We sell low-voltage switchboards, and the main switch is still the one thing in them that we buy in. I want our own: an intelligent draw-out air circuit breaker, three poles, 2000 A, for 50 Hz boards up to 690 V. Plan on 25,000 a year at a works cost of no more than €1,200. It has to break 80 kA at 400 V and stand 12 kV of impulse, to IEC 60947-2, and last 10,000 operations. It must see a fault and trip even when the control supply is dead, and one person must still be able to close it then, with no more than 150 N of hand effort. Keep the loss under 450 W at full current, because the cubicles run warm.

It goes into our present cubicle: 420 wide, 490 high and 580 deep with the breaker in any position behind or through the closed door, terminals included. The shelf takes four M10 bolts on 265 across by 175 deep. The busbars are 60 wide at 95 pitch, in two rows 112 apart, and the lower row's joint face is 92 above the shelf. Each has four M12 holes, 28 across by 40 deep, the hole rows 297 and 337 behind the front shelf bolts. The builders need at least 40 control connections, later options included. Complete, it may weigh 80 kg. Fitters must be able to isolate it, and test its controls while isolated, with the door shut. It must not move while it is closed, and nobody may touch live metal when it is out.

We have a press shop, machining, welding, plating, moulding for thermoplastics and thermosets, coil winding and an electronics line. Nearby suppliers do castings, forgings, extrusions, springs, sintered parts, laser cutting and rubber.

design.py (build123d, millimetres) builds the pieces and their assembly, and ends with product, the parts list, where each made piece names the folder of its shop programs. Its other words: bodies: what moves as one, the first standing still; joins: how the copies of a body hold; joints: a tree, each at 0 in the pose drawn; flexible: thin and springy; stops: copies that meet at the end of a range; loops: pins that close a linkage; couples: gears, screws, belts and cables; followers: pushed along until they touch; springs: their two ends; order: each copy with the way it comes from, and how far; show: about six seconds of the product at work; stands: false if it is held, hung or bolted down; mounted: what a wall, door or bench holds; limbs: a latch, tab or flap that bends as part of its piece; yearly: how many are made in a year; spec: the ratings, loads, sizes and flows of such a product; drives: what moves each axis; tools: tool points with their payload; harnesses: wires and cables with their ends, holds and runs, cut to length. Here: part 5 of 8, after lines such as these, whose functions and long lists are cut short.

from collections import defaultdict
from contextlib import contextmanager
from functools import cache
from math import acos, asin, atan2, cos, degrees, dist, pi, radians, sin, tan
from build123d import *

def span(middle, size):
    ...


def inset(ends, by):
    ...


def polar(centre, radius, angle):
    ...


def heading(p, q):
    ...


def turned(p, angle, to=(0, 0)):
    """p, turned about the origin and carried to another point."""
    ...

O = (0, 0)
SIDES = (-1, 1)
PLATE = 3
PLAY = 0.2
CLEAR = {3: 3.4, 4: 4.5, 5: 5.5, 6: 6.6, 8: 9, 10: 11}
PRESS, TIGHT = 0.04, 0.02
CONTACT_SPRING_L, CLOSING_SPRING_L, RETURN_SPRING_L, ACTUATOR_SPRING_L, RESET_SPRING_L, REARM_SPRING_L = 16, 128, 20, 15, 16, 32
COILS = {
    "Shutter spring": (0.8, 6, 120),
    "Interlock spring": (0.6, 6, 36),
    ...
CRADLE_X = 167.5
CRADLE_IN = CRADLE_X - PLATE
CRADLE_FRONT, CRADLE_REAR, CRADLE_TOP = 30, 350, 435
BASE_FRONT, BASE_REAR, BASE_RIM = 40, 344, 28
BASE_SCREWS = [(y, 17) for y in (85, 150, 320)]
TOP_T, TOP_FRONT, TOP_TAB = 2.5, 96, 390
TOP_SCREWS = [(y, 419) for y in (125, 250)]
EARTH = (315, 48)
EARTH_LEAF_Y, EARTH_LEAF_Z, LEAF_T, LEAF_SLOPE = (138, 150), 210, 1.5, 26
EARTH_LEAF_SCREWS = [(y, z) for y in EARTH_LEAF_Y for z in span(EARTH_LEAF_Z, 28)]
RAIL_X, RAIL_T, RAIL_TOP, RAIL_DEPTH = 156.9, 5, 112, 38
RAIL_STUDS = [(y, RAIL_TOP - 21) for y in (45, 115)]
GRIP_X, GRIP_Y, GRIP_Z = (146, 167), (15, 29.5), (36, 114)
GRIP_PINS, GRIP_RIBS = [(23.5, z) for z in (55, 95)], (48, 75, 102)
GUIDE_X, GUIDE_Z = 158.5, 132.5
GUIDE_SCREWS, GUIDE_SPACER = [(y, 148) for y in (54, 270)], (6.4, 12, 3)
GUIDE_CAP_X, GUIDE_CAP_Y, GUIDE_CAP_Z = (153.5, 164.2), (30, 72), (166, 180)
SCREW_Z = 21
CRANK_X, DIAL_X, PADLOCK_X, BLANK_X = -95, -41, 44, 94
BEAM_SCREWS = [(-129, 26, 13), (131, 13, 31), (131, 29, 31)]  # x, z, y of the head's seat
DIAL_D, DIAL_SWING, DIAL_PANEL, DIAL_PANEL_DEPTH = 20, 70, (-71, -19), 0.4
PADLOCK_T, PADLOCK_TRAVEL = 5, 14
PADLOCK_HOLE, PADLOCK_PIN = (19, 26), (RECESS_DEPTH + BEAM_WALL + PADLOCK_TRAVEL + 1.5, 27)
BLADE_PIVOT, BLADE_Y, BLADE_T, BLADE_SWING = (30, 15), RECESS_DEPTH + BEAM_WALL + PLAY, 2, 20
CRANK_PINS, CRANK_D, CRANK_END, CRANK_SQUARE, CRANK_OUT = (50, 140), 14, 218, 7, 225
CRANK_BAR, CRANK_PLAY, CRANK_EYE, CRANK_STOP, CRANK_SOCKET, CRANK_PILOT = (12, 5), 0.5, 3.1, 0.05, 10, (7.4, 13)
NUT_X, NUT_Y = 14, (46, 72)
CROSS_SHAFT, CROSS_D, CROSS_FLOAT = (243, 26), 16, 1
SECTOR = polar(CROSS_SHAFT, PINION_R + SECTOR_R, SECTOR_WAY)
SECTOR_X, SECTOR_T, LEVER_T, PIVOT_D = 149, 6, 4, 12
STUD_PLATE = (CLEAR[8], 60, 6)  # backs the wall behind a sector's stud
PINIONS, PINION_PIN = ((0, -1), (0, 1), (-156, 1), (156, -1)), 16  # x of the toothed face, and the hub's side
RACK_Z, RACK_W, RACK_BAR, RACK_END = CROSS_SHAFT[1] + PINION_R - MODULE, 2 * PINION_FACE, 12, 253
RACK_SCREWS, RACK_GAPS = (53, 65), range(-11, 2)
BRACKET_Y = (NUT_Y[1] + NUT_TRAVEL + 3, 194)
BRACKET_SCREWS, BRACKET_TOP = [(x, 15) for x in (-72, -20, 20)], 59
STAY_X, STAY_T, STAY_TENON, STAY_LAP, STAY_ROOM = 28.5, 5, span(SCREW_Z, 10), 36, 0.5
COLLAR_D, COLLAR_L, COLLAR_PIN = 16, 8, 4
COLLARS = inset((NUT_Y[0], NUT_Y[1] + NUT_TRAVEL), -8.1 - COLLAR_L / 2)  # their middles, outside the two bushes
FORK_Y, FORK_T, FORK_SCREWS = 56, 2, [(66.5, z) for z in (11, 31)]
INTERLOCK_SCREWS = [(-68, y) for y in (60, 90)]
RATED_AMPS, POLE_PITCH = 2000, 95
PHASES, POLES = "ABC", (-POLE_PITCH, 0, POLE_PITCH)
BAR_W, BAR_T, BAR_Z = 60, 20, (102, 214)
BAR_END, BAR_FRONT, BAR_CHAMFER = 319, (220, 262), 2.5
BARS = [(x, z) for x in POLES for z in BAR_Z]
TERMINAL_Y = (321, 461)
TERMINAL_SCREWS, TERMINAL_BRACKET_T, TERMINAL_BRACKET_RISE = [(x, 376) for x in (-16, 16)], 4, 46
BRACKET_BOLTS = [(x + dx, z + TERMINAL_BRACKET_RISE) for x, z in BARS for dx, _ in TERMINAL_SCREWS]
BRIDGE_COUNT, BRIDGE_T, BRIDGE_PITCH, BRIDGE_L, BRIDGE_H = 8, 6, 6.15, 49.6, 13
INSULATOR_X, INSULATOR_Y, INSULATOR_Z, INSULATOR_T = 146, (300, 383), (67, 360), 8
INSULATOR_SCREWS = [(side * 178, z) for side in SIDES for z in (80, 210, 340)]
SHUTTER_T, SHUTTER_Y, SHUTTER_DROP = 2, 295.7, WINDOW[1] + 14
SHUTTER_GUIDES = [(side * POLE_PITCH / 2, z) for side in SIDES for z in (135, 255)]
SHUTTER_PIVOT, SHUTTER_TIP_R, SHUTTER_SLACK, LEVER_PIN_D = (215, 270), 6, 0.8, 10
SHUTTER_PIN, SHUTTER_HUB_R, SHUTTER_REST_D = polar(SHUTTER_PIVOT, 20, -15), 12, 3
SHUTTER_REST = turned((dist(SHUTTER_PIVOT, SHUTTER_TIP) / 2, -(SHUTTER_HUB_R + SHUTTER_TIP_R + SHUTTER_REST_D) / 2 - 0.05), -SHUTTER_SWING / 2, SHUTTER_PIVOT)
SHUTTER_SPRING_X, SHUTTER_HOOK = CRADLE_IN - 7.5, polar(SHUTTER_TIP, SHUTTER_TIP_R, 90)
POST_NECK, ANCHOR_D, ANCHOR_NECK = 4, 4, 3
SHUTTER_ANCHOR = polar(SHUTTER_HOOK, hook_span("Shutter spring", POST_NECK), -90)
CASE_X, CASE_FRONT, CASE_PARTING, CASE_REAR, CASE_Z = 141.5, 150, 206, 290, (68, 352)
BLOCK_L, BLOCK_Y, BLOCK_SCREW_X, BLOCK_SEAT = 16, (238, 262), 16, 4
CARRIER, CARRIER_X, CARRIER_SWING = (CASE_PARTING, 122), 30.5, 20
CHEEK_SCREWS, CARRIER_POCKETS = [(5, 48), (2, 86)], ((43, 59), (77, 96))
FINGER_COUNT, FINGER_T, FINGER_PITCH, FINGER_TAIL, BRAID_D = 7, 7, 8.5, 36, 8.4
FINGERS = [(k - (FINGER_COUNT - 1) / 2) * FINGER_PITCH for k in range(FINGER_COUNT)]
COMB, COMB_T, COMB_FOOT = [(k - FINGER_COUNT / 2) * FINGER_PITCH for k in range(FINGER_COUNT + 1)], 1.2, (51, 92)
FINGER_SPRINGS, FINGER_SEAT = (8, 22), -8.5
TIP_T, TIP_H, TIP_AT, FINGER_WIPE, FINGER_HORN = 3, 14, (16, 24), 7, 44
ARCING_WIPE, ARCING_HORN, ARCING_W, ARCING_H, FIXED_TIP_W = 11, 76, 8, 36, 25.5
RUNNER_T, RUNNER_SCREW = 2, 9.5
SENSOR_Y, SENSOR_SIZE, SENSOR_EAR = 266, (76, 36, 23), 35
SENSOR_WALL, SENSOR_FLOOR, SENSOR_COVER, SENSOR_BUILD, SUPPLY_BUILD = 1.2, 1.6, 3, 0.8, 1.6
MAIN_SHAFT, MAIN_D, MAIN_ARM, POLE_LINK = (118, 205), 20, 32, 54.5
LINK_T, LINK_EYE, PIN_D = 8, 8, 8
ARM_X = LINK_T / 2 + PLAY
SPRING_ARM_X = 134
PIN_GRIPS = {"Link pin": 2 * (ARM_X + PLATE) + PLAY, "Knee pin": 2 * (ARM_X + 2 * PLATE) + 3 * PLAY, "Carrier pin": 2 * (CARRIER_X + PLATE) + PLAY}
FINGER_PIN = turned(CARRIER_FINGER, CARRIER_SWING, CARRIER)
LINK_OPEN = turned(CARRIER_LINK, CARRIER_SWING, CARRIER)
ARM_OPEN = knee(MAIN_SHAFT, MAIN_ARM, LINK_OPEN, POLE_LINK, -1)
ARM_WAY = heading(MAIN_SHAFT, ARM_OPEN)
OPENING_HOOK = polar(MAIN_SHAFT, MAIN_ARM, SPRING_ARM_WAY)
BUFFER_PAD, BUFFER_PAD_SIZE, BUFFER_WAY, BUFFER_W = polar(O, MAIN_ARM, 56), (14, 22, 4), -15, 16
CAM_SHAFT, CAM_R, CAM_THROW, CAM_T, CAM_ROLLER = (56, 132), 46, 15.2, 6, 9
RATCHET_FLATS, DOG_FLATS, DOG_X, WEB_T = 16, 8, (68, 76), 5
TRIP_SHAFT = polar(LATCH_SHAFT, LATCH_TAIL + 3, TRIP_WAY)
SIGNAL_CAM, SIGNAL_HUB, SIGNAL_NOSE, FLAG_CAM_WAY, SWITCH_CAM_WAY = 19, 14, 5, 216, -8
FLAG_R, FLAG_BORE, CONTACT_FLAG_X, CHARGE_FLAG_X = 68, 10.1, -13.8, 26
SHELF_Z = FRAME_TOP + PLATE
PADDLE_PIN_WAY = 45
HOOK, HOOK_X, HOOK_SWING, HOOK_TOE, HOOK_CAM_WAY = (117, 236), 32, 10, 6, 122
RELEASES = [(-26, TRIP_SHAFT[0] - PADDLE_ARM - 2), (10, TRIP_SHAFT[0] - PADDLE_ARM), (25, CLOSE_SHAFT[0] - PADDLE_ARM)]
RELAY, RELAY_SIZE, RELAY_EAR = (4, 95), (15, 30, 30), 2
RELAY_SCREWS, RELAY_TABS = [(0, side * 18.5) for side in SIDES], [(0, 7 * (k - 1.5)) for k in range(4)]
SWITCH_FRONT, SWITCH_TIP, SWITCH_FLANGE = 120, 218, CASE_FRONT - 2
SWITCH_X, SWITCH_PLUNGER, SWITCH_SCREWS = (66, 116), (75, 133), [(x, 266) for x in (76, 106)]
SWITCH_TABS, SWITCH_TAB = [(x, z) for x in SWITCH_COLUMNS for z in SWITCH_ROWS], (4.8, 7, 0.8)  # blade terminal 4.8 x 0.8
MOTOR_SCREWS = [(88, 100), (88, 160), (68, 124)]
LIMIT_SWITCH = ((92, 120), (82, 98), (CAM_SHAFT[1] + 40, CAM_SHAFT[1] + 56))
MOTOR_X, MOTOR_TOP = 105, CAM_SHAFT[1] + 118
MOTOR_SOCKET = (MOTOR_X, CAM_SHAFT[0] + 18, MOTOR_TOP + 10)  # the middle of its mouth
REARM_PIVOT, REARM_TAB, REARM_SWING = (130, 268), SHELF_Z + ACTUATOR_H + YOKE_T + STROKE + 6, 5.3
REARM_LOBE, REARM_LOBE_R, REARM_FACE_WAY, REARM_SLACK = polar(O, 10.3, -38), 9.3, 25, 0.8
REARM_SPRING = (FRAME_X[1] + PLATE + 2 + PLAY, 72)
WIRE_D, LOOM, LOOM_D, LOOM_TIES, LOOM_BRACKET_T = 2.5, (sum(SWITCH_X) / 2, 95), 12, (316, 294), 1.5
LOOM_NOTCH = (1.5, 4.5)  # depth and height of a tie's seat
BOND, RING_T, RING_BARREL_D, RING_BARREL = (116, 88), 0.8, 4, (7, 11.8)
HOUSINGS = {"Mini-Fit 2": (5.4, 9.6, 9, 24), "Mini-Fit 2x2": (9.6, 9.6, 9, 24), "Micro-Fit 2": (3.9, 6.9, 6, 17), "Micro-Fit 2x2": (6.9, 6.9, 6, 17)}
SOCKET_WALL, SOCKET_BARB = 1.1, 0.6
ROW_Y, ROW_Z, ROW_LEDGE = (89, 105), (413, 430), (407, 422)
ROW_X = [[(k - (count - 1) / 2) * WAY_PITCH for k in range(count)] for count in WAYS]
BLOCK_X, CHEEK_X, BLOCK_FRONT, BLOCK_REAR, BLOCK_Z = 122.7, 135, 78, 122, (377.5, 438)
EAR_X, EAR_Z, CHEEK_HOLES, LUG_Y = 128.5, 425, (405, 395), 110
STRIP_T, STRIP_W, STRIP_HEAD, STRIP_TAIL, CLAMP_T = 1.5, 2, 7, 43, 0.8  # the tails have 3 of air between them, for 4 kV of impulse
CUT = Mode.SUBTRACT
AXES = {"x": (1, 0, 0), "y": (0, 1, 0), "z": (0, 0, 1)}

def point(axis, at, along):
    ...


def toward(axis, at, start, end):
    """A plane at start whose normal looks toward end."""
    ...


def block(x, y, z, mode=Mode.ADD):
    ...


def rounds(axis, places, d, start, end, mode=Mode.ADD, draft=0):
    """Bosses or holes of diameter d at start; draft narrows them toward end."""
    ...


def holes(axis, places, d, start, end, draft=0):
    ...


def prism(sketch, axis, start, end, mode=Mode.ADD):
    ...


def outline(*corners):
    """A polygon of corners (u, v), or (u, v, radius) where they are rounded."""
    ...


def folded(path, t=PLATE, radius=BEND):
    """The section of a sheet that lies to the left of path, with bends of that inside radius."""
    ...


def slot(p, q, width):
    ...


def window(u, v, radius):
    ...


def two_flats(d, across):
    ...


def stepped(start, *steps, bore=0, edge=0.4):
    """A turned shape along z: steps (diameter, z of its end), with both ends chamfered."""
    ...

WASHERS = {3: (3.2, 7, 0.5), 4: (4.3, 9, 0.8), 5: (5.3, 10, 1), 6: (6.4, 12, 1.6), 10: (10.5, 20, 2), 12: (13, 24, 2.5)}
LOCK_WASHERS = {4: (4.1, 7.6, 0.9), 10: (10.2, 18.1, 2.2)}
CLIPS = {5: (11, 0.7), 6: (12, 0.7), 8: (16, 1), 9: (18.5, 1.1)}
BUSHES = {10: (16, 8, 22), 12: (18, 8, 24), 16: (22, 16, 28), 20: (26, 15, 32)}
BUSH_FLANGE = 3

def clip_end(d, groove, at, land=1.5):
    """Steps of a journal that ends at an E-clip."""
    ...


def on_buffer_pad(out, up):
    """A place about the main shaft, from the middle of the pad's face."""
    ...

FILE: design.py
@cache
def make_rearming_lever():
    """Its tab lies under the rearming screw's head, its tongue in its spring, and its foot behind the cam."""
    (x, y), face, seat = RELEASES[0], CONTACT_FLAG_X + PLATE, SHELF_Z + REARM_SPRING_L
    (front, rear), (low, high), (near, far) = span(y + 2, 18), span(REARM_TAB - 13, 11), span(REARM_SPRING[1], 7)
    heel, toe, back = (turned((SIGNAL_HUB + REARM_SLACK + out, up), REARM_FACE_WAY, MAIN_SHAFT) for out, up in ((0, 6), (0, -10), (6, -10)))
    with BuildPart() as arm:
        prism(outline(
            (front, low, 3), (near - 6, low, 3), (near - 5, seat, 1.5), (near, seat), (near, seat - 7, 2), (far, seat - 7, 2), (far, seat), (far + 6, seat, 4),
            (*polar(REARM_PIVOT, 9, 160), 10), (*heel, 6), (*toe, 1), (*back, 2), (*polar(REARM_PIVOT, 11, 25), 10),
            (far + 10, seat + 13, 8), (rear + 7, seat + 13, 6), (rear + 3, high, 1.5), (front, high)), "x", CONTACT_FLAG_X, face)
        prism(folded([(face, high - 1), (face, REARM_TAB), (x - 6, REARM_TAB)]), "y", front, rear)
        prism(slot((x, y - 0.5), (x, y + 5), 3.6), "z", REARM_TAB - PLATE, REARM_TAB, CUT)
        holes("x", [REARM_PIVOT], PIN_D, CONTACT_FLAG_X, face)
    return arm.part


@cache
def make_rearming_stud():
    with BuildPart() as stud:
        stepped(-PLATE, (6 + PRESS, 0), *clip_end(PIN_D, 6, PLATE + 1.5 * PLAY))
    return stud.part


@cache
def make_motor_case():
    (y, z), (wide, high, depth, _), mouth = CAM_SHAFT, HOUSINGS["Mini-Fit 2x2"], MOTOR_SOCKET[2]
    with BuildPart() as motor:
        prism(window((20, 98), span(z, 80), 14), "x", 84, 126)
        rounds("z", [(MOTOR_X, y)], 50, z + 36, MOTOR_TOP)
        rounds("z", [(MOTOR_X, y)], 22, MOTOR_TOP, MOTOR_TOP + 8)
        block(*[span(at, size + 2 * SOCKET_WALL) for at, size in zip(MOTOR_SOCKET, (wide, high))], (MOTOR_TOP, mouth))
        block(*[span(at, size + PLAY) for at, size in zip(MOTOR_SOCKET, (wide, high))], (mouth - depth - PLAY, mouth), CUT)
        block(*LIMIT_SWITCH)
        rounds("x", MOTOR_SCREWS, 11, 126, CASE_X)
        holes("x", MOTOR_SCREWS, 5, CASE_X, CASE_X - 12)
        holes("x", [CAM_SHAFT], 14.1, 84, 104)
    return motor.part


@cache
def make_motor_output():
    with BuildPart() as dog:
        stepped(63.3, (22, 83.8), (14, 103.8))
        holes("z", [O], 12.1, 63.3, 68.2)
        prism(two_flats(12.1, DOG_FLATS + 0.1), "z", 68.2, 76.5, CUT)
    return dog.part


@cache
def make_auxiliary_switch():
    with BuildPart() as switch:
        block(SWITCH_X, (SWITCH_FRONT, CASE_FRONT), (230, 259))
        block(SWITCH_X, (SWITCH_FLANGE, CASE_FRONT), (259, 273))
        with Locations([(x, SWITCH_FRONT, z) for x, z in SWITCH_TABS]):
            Box(*SWITCH_TAB, align=(Align.CENTER, Align.MAX, Align.CENTER))
        holes("y", SWITCH_SCREWS, CLEAR[5], SWITCH_FLANGE, CASE_FRONT)
        holes("z", [SWITCH_PLUNGER], 8.1, 230, 246)
    return switch.part


@cache
def make_switch_plunger():
    with BuildPart() as plunger:
        stepped(0, (8, 21), edge=1)
    return plunger.part


@cache
def make_relay():
    (wide, long, high), (across, tall, thick) = RELAY_SIZE, SWITCH_TAB
    with BuildPart() as relay:
        prism(window(span(0, wide), span(0, long), 1), "z", 0, high)
        prism(slot(*RELAY_SCREWS, 7), "z", 0, RELAY_EAR)
        holes("z", RELAY_SCREWS, CLEAR[3], 0, RELAY_EAR)
        for x, y in RELAY_TABS:
            block(span(x, across), span(y, thick), (high, high + tall))
    return relay.part


@cache
def make_ring_terminal():
    axis = [(0, RING_BARREL_D / 2)]
    with BuildPart() as ring:
        rounds("z", [O], 8.5, 0, RING_T)
        block((0, RING_BARREL[0] + 0.6), span(0, 3.4), (0, RING_T))
        rounds("x", axis, RING_BARREL_D, *RING_BARREL)
        holes("x", axis, 2, *RING_BARREL)
        holes("z", [O], 4.3, 0, RING_T)
    return ring.part

@cache
def make_loom_bracket():
    (first, z), (second, _) = SWITCH_SCREWS
    back, face = LOOM[1] + LOOM_D / 2 + LOOM_BRACKET_T, SWITCH_FLANGE - LOOM_BRACKET_T
    with BuildPart() as bracket:
        prism(window(inset((first, second), -6), span(z, 12), 3), "y", face, SWITCH_FLANGE)
        prism(folded([(SWITCH_FLANGE, z), (SWITCH_FLANGE, z + 16), (back, z + 16), (back, LOOM_TIES[0] + 6)], LOOM_BRACKET_T, 1.5), "x", *span(LOOM[0], LOOM_D))
        holes("y", SWITCH_SCREWS, CLEAR[5], face, SWITCH_FLANGE)
        for edge in span(LOOM[0], LOOM_D):
            for tie in LOOM_TIES:
                prism(window(span(edge, 2 * LOOM_NOTCH[0]), span(tie, LOOM_NOTCH[1]), 0.8), "y", back - LOOM_BRACKET_T, back, CUT)
    return bracket.part


# Where each copy stands, in the order of assembly

PLACES, BODIES, STANDARD = defaultdict(list), defaultdict(list), {}
ORDER, JOINS, SPRINGS, CONTACTS = [], [], [], []
OPEN_GROUPS = [ORDER]
HERE = Location()
LEFT, RIGHT, FRONT, REAR, BELOW, ABOVE = (-1, 0, 0), (1, 0, 0), (0, -1, 0), (0, 1, 0), (0, 0, -1), (0, 0, 1)
HAND = {-1: "left", 1: "right"}
SCREW_NAMES = {"ISO7045": "Pan screw M", "ISO7380": "Button screw M", "ISO4762": "Cap screw M", "ISO4017": "Bolt M", "TAPPING": "Tapping screw "}


def on_x(x, at=O, angle=0):
    """A flat piece upright fore and aft in the machine, its underside at x."""
    return toward("x", at, x, x + 1).location * Rot(0, 0, angle)


def facing(axis, at, along, side):
    return toward(axis, at, along, along + side).location


def put(name, places, body, way=None, travel=60, join=None, together=False, **more):
    """One step of the order, or together with the last; join is (copy, kind). Gives the names of the new copies."""
    copies = []
    for place in places if isinstance(places, list) else [places]:
        PLACES[name].append(place)
        copies.append(f"{name}-{len(PLACES[name])}")
    BODIES[body] += copies
    JOINS.extend([copy, *join] for copy in copies if join)
    if together:
        OPEN_GROUPS[-1][-1]["put"] += copies
    else:
        OPEN_GROUPS[-1].append({"put": list(copies), **({"from": list(way), "travel": travel} if way else {}), **more})
    return copies


@contextmanager
def group(name, way=None, travel=100, **more):
    """What is put inside is built aside, and then goes in as one."""
    OPEN_GROUPS.append([])
    yield
    steps = OPEN_GROUPS.pop()
    OPEN_GROUPS[-1] += [{"group": name, "steps": steps}, {"put": ["@" + name], **({"from": list(way), "travel": travel} if way else {}), **more}]


def standard(name, bought, axis, places, along, side, body, travel, join=None, way=None, **entry):
    STANDARD[name] = {"bought": bought, **entry}
    return put(name, [facing(axis, at, along, side) for at in places], body, way or [side * k for k in AXES[axis]], travel, join)


def screws(kind, d, length, axis, places, seat, side, body):
    size = f"{d}x{length}"
    return standard(SCREW_NAMES[kind] + size, f"{kind} {'' if kind == 'TAPPING' else 'M'}{size}", axis, places, seat, side, body, length + 1)


def washered(kind, d, length, axis, places, seat, side, body):
    standard(f"Washer M{d}", f"ISO7089 M{d}", axis, places, seat, side, body, 20)
    screws(kind, d, length, axis, places, seat + side * WASHERS[d][2], side, body)


def lock_washer(d, at, x, side, body):
    """Gives the seat of the head or nut that bears on it."""
    bore, outside, t = LOCK_WASHERS[d]
    standard(f"Lock washer M{d}", f"spring lock washer M{d}, DIN 127 B, {bore} x {outside} x {t}", "x", [at], x, side, body, 20, material="spring steel", finish="zinc steel")
    return x + side * t


def clinch_nuts(d, axis, places, face, side, body, plate):
    standard(f"Clinch nut M{d}", f"CLINCH M{d}", axis, places, face, side, body, 5, (plate, "press"))


def dowels(d, length, axis, places, start, side, body, into, way=None):
    return standard(f"Dowel {d}x{length}", f"ISO2338 {d}x{length}", axis, places, start, side, body, length + 1, (into, "press"), way)


def anchor_pin(length, at, neck, side, body, into):
    """A grooved pin along x, with a neck for a spring's hook."""
    standard(f"Anchor pin 4x{length}", f"grooved pin with neck DIN 1469 4 x {length}", "x", [at], neck - side * (length - ANCHOR_NECK), side, body, length, (into, "press"),
             material="steel", finish="zinc steel")


def bush(bore, axis, at, seat, side, body, into):
    outside, length, flange = BUSHES[bore]
    return standard(f"Bush {bore}", f"flanged sintered bush {bore} x {outside} x {length}, flange {flange} x {BUSH_FLANGE}", axis, [at], seat, side, body, length, (into, "press"),
                    material="sintered bronze SINT-A50, oil-soaked", finish="bronze, brass-coloured")


def spring_pins(d, length, places, body, *through):
    name = f"Spring pin {d}x{length}"
    STANDARD[name] = {"bought": f"slotted spring pin ISO 8752 {d} x {length}, heavy duty", "material": "spring steel", "finish": "oiled spring steel"}
    for pin in put(name, [place * Pos(0, 0, length / 2) for place in places], body, tuple(Plane(places[0]).z_dir), length + 3):
        JOINS.extend([pin, other, "press"] for other in through)


def clip(groove, at, x, side, body, way=90):
    """An E-clip on a pin along x, pushed on from that heading."""
    STANDARD[f"E-clip {groove}"] = {"bought": f"DIN6799 {groove}"}
    return put(f"E-clip {groove}", on_x(x - CLIPS[groove][1] * (side < 0), at, way + 180), body, (0, *polar(O, 1, way)), groove + 3)


def pin(name, at, body, x=0, way=90, head=1, further=()):
    """A headed pin about x, with its clip; further moves lead it out of a closed place."""
    grip = PIN_GRIPS[name]
    put(name, facing("x", at, x + head * grip / 2, -head), body, path=[[head * (grip + 5), 0, 0], *further])
    clip(6, at, x - head * grip / 2, -head, body, way)


def spring(name, start, end, way, travel=20, body=None):
    """A coil spring between two (body, point)."""
    copy, = put(name, Plane(start[1], z_dir=Vector(end[1]) - Vector(start[1])).location, body or start[0], way, travel)
    SPRINGS.append({"copy": copy, "from": list(start), "to": list(end)})
    return copy


def hooked(name, x, first, second, way, travel=12):
    """A tension spring between two pins (body, place, diameter) along x."""
    (a, p, d), (b, q, e), wire_d = first, second, COILS[name][0]
    return spring(name, (a, (x, *polar(p, (d + wire_d) / 2, heading(p, q)))), (b, (x, *polar(q, (e + wire_d) / 2, heading(q, p)))), way, travel)


def fit_racking_drive():
    put("Base", HERE, "cradle")
    for side in SIDES:
        clinch_nuts(6, "x", BASE_SCREWS, side * (CRADLE_IN - PLATE), -side, "cradle", "Base-1")
    bush(10, "y", (0, SCREW_Z), BASE_FRONT + PLATE, 1, "cradle", "Base-1")
    with group("lead screw", REAR, 60):
        put("Lead screw", facing("y", (0, SCREW_Z), 0, 1), "lead screw")
        put("Nut block", HERE, "nut", REAR, 90)
        put("Indicator fork", HERE, "nut", LEFT)
        screws("ISO7045", 4, 8, "x", FORK_SCREWS, -NUT_X - FORK_T, -1, "nut")
        put("Indicator rod", Pos(DIAL_X, 0, SCREW_Z), "dial", LEFT)
    with group("thrust bracket", REAR, 30):
        put("Screw bracket", Pos(0, BRACKET_Y[0], 0), "cradle")
        bush(10, "y", (0, SCREW_Z), BRACKET_Y[0], -1, "cradle", "Screw bracket-1")
    for y, way in zip(COLLARS, (FRONT, REAR)):
        collar, = put("Thrust collar", facing("y", (0, SCREW_Z), y, 1), "lead screw", way, 25)
        spring_pins(COLLAR_PIN, COLLAR_D, [Pos(0, y, SCREW_Z)], "lead screw", collar, "Lead screw-1")
    with group("rack", REAR, 100):
        put("Rack", HERE, "nut")
        put("Screw bracket", Pos(0, BRACKET_Y[1], 0), "cradle", REAR, 70)
        for x, hub in PINIONS[:2]:
            put("Pinion", facing("x", CROSS_SHAFT, x, hub), "cross shaft", (hub, 0, 0), 30)
        put("Shaft stay", [on_x(side * STAY_X - STAY_T / 2) for side in SIDES], "cradle", ABOVE)
    put("Interlock cam", HERE, "cradle", ABOVE)
    screws("ISO7045", 5, 6, "z", [(x, at + y) for at in BRACKET_Y for x, y in BRACKET_SCREWS] + INTERLOCK_SCREWS, 2 * PLATE, 1, "cradle")
    screws("ISO4762", 5, 20, "z", [(0, y) for y in RACK_SCREWS], RACK_Z + RACK_BAR, 1, "nut")
    put("Cross shaft", on_x(0, CROSS_SHAFT), "cross shaft", RIGHT, 350)
    for x, hub in PINIONS[2:]:
        put("Pinion", facing("x", CROSS_SHAFT, x, hub), "cross shaft", (-hub, 0, 0), 50)
    for k, (x, hub) in enumerate(PINIONS, 1):
        spring_pins(5, 24, [Pos(x + hub * PINION_PIN, *CROSS_SHAFT)], "cross shaft", f"Pinion-{k}", "Cross shaft-1")


def lying(side, x, t, at=O):
    """A flat piece of that thickness on that side of the machine, its inner face at x."""
    return on_x(x if side > 0 else -x - t, at)


def fit_rail(side):
    """Rail and racking sector, hung on the body's rollers and drive pin."""
    hand = HAND[side]
    put("Racking sector", lying(side, SECTOR_X, SECTOR_T, SECTOR), f"{hand} sector", (side, 0, 0))
    with group(f"{hand} rail", BELOW, 30):
        rail, = put("Rail", lying(side, RAIL_X, RAIL_T), "rails")
        put(f"Rail cap {hand}", HERE, "rails", FRONT, 30, (rail, "press"))
        grip, = put(f"Rail grip {hand}", HERE, "rails", FRONT, 30)
        spring_pins(3, 12, [facing("x", at, side * (GRIP_X[1] - 7), side) for at in GRIP_PINS], "rails", grip, rail)
        put("Rail stud", [facing("x", at, side * CRADLE_IN, -side) for at in RAIL_STUDS], "cradle", (-side, 0, 0), 15)
        standard("Washer M12", "ISO7089 M12", "x", RAIL_STUDS, side * CRADLE_IN, -side, "cradle", 10, way=(side, 0, 0))


def fasten_rail(side):
    """Bolts the rail's studs to the wall, clips the sector, and sets the guide over the rollers."""
    screws("ISO4017", 8, 12, "x", RAIL_STUDS, side * CRADLE_X, side, "cradle")
    clip(9, SECTOR, side * (SECTOR_X - 0.1), -side, "cradle", 180)
    with group(f"{HAND[side]} guide", path=[[0, 0, 6], [0, -300, 0]]):
        guide, = put("Upper guide", lying(side, GUIDE_X, PLATE), "cradle")
        clinch_nuts(6, "x", GUIDE_SCREWS, side * GUIDE_X, -side, "cradle", guide)
        put("Guide cap", Pos(side * GUIDE_X, sum(GUIDE_CAP_Y) / 2, GUIDE_CAP_Z[0]) * Rot(0, 0, 90 - 90 * side), "cradle", ABOVE, 20, (guide, "press"))
        put("Guide spacer", [facing("x", at, side * CRADLE_IN, -side) for at in GUIDE_SCREWS], "cradle", (side, 0, 0))
    screws("ISO4017", 6, 14, "x", GUIDE_SCREWS, side * CRADLE_X, side, "cradle")


def fit_cradle_side(side):
    hand, inward, outward = HAND[side], (-side, 0, 0), (side, 0, 0)
    with group(f"{hand} wall", outward, 40):
        wall, = put(f"Cradle side {hand}", HERE, "cradle")
        clinch_nuts(6, "y", [(x, z) for x, z in INSULATOR_SCREWS if x * side > 0], CRADLE_REAR - PLATE, -1, "cradle", wall)
        bush(12, "x", CROSS_SHAFT, side * CRADLE_IN, -side, "cradle", wall)
        put("Stud plate", facing("x", SECTOR, side * CRADLE_X, side), "cradle", outward, 10)
        for name, at, bolt, seat in (("Sector stud", SECTOR, (8, 16), CRADLE_X + STUD_PLATE[2]), ("Pivot stud", SHUTTER_PIVOT, (6, 10), CRADLE_X)):
            put(name, facing("x", at, side * CRADLE_IN, -side), "cradle", inward)
            screws("ISO4017", *bolt, "x", [at], side * seat, side, "cradle")
        with group(f"{hand} shutter lever", inward, 30):
            arm, = put("Shutter lever", lying(side, SECTOR_X, LEVER_T, SHUTTER_PIVOT), f"{hand} shutter lever")
            put("Lever pin", facing("x", SHUTTER_PIN, side * SECTOR_X, side), f"{hand} shutter lever", inward, 20, (arm, "press"))
        clip(9, SHUTTER_PIVOT, side * (SECTOR_X - 0.1), -side, "cradle")
        put("Spring post", facing("x", SHUTTER_ANCHOR, side * CRADLE_IN, -side), "cradle", inward, 5, (wall, "press"))
        spring_pins(SHUTTER_REST_D, 18, [facing("x", SHUTTER_REST, side * (CRADLE_X - 9), side)], "cradle", wall)  # the lowered lever rests on it
        put("Earth contact", Pos(side * CRADLE_IN, 0, EARTH_LEAF_Z) * Rot(0, -90 * side, 0), "cradle", inward)
        screws("ISO7045", 4, 5, "x", EARTH_LEAF_SCREWS, side * (CRADLE_IN - LEAF_T), -side, "cradle")
        if side > 0:
            washered("ISO4017", 10, 20, "x", [EARTH], CRADLE_X, 1, "cradle")  # for the switchboard's earth lug
            standard("Nut M10", "ISO4032 M10", "x", [EARTH], lock_washer(10, EARTH, CRADLE_IN, -1, "cradle"), -1, "cradle", 15)
    screws("ISO4017", 6, 10, "x", BASE_SCREWS, side * CRADLE_X, side, "cradle")


def fit_beam():
    with group("beam", FRONT, 60):
        put("Beam", HERE, "cradle")
        with group("padlock slide", REAR, 50):
            put("Padlock slide", on_x(PADLOCK_X - PADLOCK_T / 2), "padlock slide")
            spring_pins(3, 12, [on_x(PADLOCK_X, PADLOCK_PIN)], "padlock slide", "Padlock slide-1")
            put("Locking blade", facing("y", BLADE_PIVOT, BLADE_Y + BLADE_T, -1), "locking blade", point("y", polar(O, -1, -BLADE_SWING / 2), 0), 12)
        put("Blade sleeve", facing("y", BLADE_PIVOT, BASE_FRONT, -1), "cradle", REAR, 15)
        put("Blanking plug", facing("y", (BLANK_X, SCREW_Z), 0, -1), "cradle", FRONT, 10, ("Beam-1", "press"))  # its bead also snaps in
    for x, z, seat in BEAM_SCREWS:
        screws("ISO7045", 5, BASE_FRONT + PLATE - seat, "y", [(x, z)], seat, -1, "cradle")
    put("Dial", facing("y", (DIAL_X, SCREW_Z), -PLAY, -1) * Rot(0, 0, 180 - DIAL_SWING / 2), "dial", FRONT, 20, ("Indicator rod-1", "press"))
    JOINS.append(["Dial-1", "Indicator rod-1", "glue"])  # between the ribs, once it is set to its mark
    with group("crank", FRONT, 230):
        stowed = facing("y", (CRANK_X, SCREW_Z), 0, 1)
        put("Crank arm", on_x(CRANK_X - CRANK_BAR[1] / 2, (0, SCREW_Z)), "crank arm")
        for name, body, way, y in zip(("Crank grip", "Crank shank"), ("crank", "crank shank"), (FRONT, REAR), CRANK_PINS):
            end, = put(name, stowed, body, way, 20)
            spring_pins(3, 12, [on_x(CRANK_X, (y, SCREW_Z))], body, end)


def fit_rear_contacts():
    middle = CRADLE_REAR - PLAY - BRIDGE_L / 2
    rows = [Pos(x, middle, z) * Rot(0, turn, 0) * Pos(0, 0, BAR_T / 2) for x, z in BARS for turn in (0, 180)]
    with group("rear contacts", REAR, 80):
        put("Rear insulator", HERE, "cradle")
        for k, (x, z) in enumerate(BARS, 1):
            with group(f"terminal {k}", REAR, 40):
                put("Terminal", Pos(x, TERMINAL_Y[0], z), "cradle")
                put("Terminal bracket", Pos(x, 0, z), "cradle", ABOVE, 10)
                washered("ISO4017", 6, 20, "z", [(x + dx, y) for dx, y in TERMINAL_SCREWS], z + BAR_T / 2 + TERMINAL_BRACKET_T, 1, "cradle")
        washered("ISO4017", 6, 20, "y", BRACKET_BOLTS, CRADLE_REAR, -1, "cradle")
        standard("Nut M6", "ISO4032 M6", "y", BRACKET_BOLTS, CRADLE_REAR + INSULATOR_T + TERMINAL_BRACKET_T, 1, "cradle", 8)
        for k in range(BRIDGE_COUNT):
            put("Bridge finger", [row * on_x((k - (BRIDGE_COUNT - 1) / 2) * BRIDGE_PITCH - BRIDGE_T / 2) for row in rows], "cradle", FRONT)  # each rocks a little as the bar enters
        put("Bridge spring", [row * Pos(0, 0, BRIDGE_H) for row in rows], "cradle", FRONT)
        put("Screen", facing("y", O, INSULATOR_Y[0], -1), "cradle", FRONT)
        put("Shutter", facing("y", O, SHUTTER_Y + SHUTTER_T, -1), "shutter", FRONT)
        put("Shutter guide", [facing("y", at, INSULATOR_Y[0] - SHUTTER_T, -1) for at in SHUTTER_GUIDES], "cradle", FRONT)
        screws("TAPPING", 4.2, 16, "y", SHUTTER_GUIDES, INSULATOR_Y[0] - SHUTTER_T - 4, -1, "cradle")
    washered("ISO4017", 6, 20, "y", INSULATOR_SCREWS, CRADLE_REAR + INSULATOR_T, 1, "cradle")
    for side in SIDES:
        hooked("Shutter spring", side * SHUTTER_SPRING_X, ("cradle", SHUTTER_ANCHOR, POST_NECK), ("shutter", SHUTTER_HOOK, 0), REAR)


def fit_top():
    with group("top", ABOVE, 80):
        put("Top plate", HERE, "cradle")
        for side in SIDES:
            clinch_nuts(6, "x", TOP_SCREWS, side * (CRADLE_IN - TOP_T), -side, "cradle", "Top plate-1")
        with group("terminal block", BELOW, 70):
            put("Terminal block", HERE, "cradle")
            for name, row, y, z in zip(("Front terminal strip", "Rear terminal strip"), ROW_X, ROW_Y, ROW_Z):
                put(name, [Pos(x, y, 0) for x in row], "cradle", BELOW, 70, ("Terminal block-1", "press"))
                put("Wire clamp", [facing("y", (x, z), y, -1) for x in row], "cradle", FRONT, 10)
                screws("ISO7045", 3, 6, "y", [(x, z) for x in row], y - CLAMP_T, -1, "cradle")
            put("Terminal guard", HERE, "cradle", BELOW, 20, ("Terminal block-1", "weld"))  # by ultrasound
        ears = [(side * EAR_X, EAR_Z) for side in SIDES]
        washered("ISO7045", 5, 8, "y", ears, TOP_FRONT - 4, -1, "cradle")
        screws("ISO7045", 3, 16, "y", [(x, CHEEK_HOLES[0]) for x, _ in ears], BLOCK_FRONT + 5, -1, "cradle")
        screws("TAPPING", 4.2, 13, "z", [(x, LUG_Y) for x, _ in ears], CRADLE_TOP, 1, "cradle")
    for side in SIDES:
        screws("ISO4017", 6, 10, "x", TOP_SCREWS, side * CRADLE_X, side, "cradle")


def fit_fixed_contacts(pole, x):
    for row, name in enumerate(("Lower bar", "Upper bar")):
        z = BAR_Z[row]
        with group(f"{name.lower()} {pole}", FRONT, 120):
            bar, = put(name, Pos(x, BAR_END, z), "body")
            lug, = put("Bar block", Pos(x, BLOCK_Y[row], z + BAR_T), "body", ABOVE, 20, (bar, "solder"))  # silver brazed by induction
            if row:
                put("Fixed tip", [facing("y", (at, z), BAR_FRONT[row], -1) for at in span(x, BAR_W - FIXED_TIP_W)], "body", FRONT, 10, (bar, "solder"))  # silver brazed by induction
                strip, = put("Fixed arcing tip", facing("y", (x, z + (ARCING_H - TIP_H) / 2), BLOCK_Y[row], -1), "body", FRONT, 10, (bar, "solder"))  # leads the arc up to the runner
                JOINS.append([strip, lug, "solder"])
                put("Arc runner", Pos(x, BLOCK_Y[row], z + 1.5 * BAR_T), "body", ABOVE)
                screws("ISO7045", 5, 10, "z", [(x, BLOCK_Y[row] + RUNNER_SCREW)], z + 1.5 * BAR_T + RUNNER_T, 1, "body")
        washered("ISO4762", 6, 20, "y", [(x + side * BLOCK_SCREW_X, z + BAR_T) for side in SIDES], BLOCK_Y[row] + BLOCK_L + BLOCK_SEAT, 1, "body")
    put("Screw cap", [facing("y", (x + side * BLOCK_SCREW_X, BAR_Z[1] + BAR_T), CASE_REAR, 1) for side in SIDES], "body", REAR, 10, ("Rear case-1", "press"))
    with group(f"sensor {pole}", REAR, 60):
        at = facing("y", (x, BAR_Z[0]), SENSOR_Y, 1)
        cup, = put("Sensor cup", at, "body")
        with group(f"sensor coil {pole}", REAR, 30):
            former, = put("Sensor former", at, "body")
            winding, = put("Sensor winding", at, "body", join=(former, "glue"), in_place="wound")  # varnished, and bedded in the potting resin
        JOINS.append([winding, cup, "glue"])
        with group(f"supply coil {pole}", REAR, 30):
            core, = put("Supply core", at, "body")
            winding, = put("Supply winding", at, "body", join=(core, "glue"), in_place="wound")
        resin, = put("Sensor potting", at, "body", join=(cup, "glue"), in_place="poured")
        JOINS.append([winding, resin, "glue"])
    screws("TAPPING", 4.2, 9.5, "y", [(x, BAR_Z[0] + SENSOR_EAR)], SENSOR_Y + SENSOR_FLOOR, 1, "body")


def fit_moving_contact(pole, x):
    body, count, (y, z) = f"carrier {pole}", PHASES.index(pole) + 1, TIP_AT
    swung = lambda p: turned(p, CARRIER_SWING, CARRIER)
    on_finger = lambda p: turned(p, CARRIER_SWING, FINGER_PIN)
    back = (0, *polar(O, 1, CARRIER_SWING))
    with group(f"moving contact {pole}", FRONT, 60):
        put("Carrier", Pos(x, *CARRIER) * Rot(CARRIER_SWING, 0, 0), body)
        for side in SIDES:
            put("Carrier cheek", on_x(x + side * (CARRIER_X + PLATE / 2) - PLATE / 2, CARRIER, CARRIER_SWING), body, (side, 0, 0))
            screws("TAPPING", 4.2, 13, "x", [swung(p) for p in CHEEK_SCREWS], x + side * (CARRIER_X + PLATE), side, body)
        for k, dx in enumerate(FINGERS, 1):
            finger = f"finger {pole}{k}"
            name, moving, fixed, wipe = ("Contact finger", "Moving tip", f"Fixed tip-{2 * count - (dx < 0)}", FINGER_WIPE) if dx else ("Arcing finger", "Arcing tip", f"Fixed arcing tip-{count}", ARCING_WIPE)
            for up in FINGER_SPRINGS:
                spring("Contact spring", (body, (x + dx, *on_finger((FINGER_SEAT - CONTACT_SPRING_L, up)))), (finger, (x + dx, *on_finger((FINGER_SEAT, up)))), back)
            with group(finger, back, 40):
                blade, = put(name, on_x(x + dx - FINGER_T / 2, FINGER_PIN, CARRIER_SWING), finger)
                tip, = put(moving, Pos(x + dx, *FINGER_PIN) * Rot(CARRIER_SWING - wipe, 0, 0) * facing("y", (0, z), y, 1), finger, back, 10, (blade, "solder"))  # silver brazed by induction
            CONTACTS.append((body, finger, x + dx, wipe, tip, fixed))
        put("Comb web", [on_x(x + dx - COMB_T / 2, CARRIER, CARRIER_SWING) for dx in COMB], body, back, 40)
        pin("Carrier pin", FINGER_PIN, body, x, 0)
        put("Pole link", on_x(x - LINK_T / 2, ARM_OPEN, heading(ARM_OPEN, LINK_OPEN)), f"pole link {pole}", FRONT, 30)
        pin("Carrier pin", LINK_OPEN, body, x, 200)
        put("Carrier pivot", on_x(x - 40, CARRIER), "body", RIGHT, 85)


def fit_main_shaft():
    with group("main shaft", FRONT, 40):
        put("Main shaft", on_x(0, MAIN_SHAFT), "main shaft")
        plates = [("Shaft arm", x + dx, ARM_WAY) for x in POLES for dx in (-ARM_X - PLATE, ARM_X)]
        plates += [("Rearming cam", CONTACT_FLAG_X, 0), ("Signal cam", HOOK_X - PLATE / 2, HOOK_CAM_WAY), ("Signal cam", SWITCH_PLUNGER[0] - PLATE / 2, SWITCH_CAM_WAY)]
        for name, x, way in sorted(plates, key=lambda plate: abs(plate[1])):
            put(name, on_x(x, MAIN_SHAFT, way), "main shaft", RIGHT if x > 0 else LEFT, 160, ("Main shaft-1", "weld"))  # MAG, in a jig
        for side in SIDES:
            arm, = put("Spring arm", on_x(side * (SPRING_ARM_X + PLATE / 2) - PLATE / 2, MAIN_SHAFT), "main shaft", (side, 0, 0), 30, ("Main shaft-1", "weld"))
            face = Pos(side * (CASE_X - BUFFER_W / 2), *turned(on_buffer_pad(0, 0), 0, MAIN_SHAFT)) * Rot(BUFFER_WAY + 90, 0, 0)
            put("Buffer pad", face, "main shaft", REAR, 10, (arm, "weld"))
            put("Spring stud", facing("x", OPENING_HOOK, side * SPRING_ARM_X, -side), "main shaft", (-side, 0, 0), 4, (arm, "stake"))
    for side in SIDES:
        pin("Link pin", ARM_OPEN, "main shaft", side * POLE_PITCH, -90, -side)


def fit_paddle(shaft, at, x, body):
    paddle, = put("Paddle", on_x(x, at), body, RIGHT if x > 0 else LEFT, 45 if x > 0 else 12)
    spring_pins(3, 14, [on_x(x, at, PADDLE_PIN_WAY) * Rot(0, 90, 0)], body, paddle, shaft)


def fit_needle_bearing(seat, frame):
    standard("Needle bearing", "needle roller bearing NK 10/12, 10 x 17 x 12, without inner ring", "x", [TRIP_SHAFT], seat[0], 1, "body", 15, (frame, "press"), material="bearing steel 100Cr6", finish="steel", grams=10)


def fit_rod_guide(name, at, face, side):
    put(name, facing("x", at, face, side), "body", (side, 0, 0), 10)
    screws("ISO7380", 4, 10, "x", [at], face - side * PLATE, -side, "body")
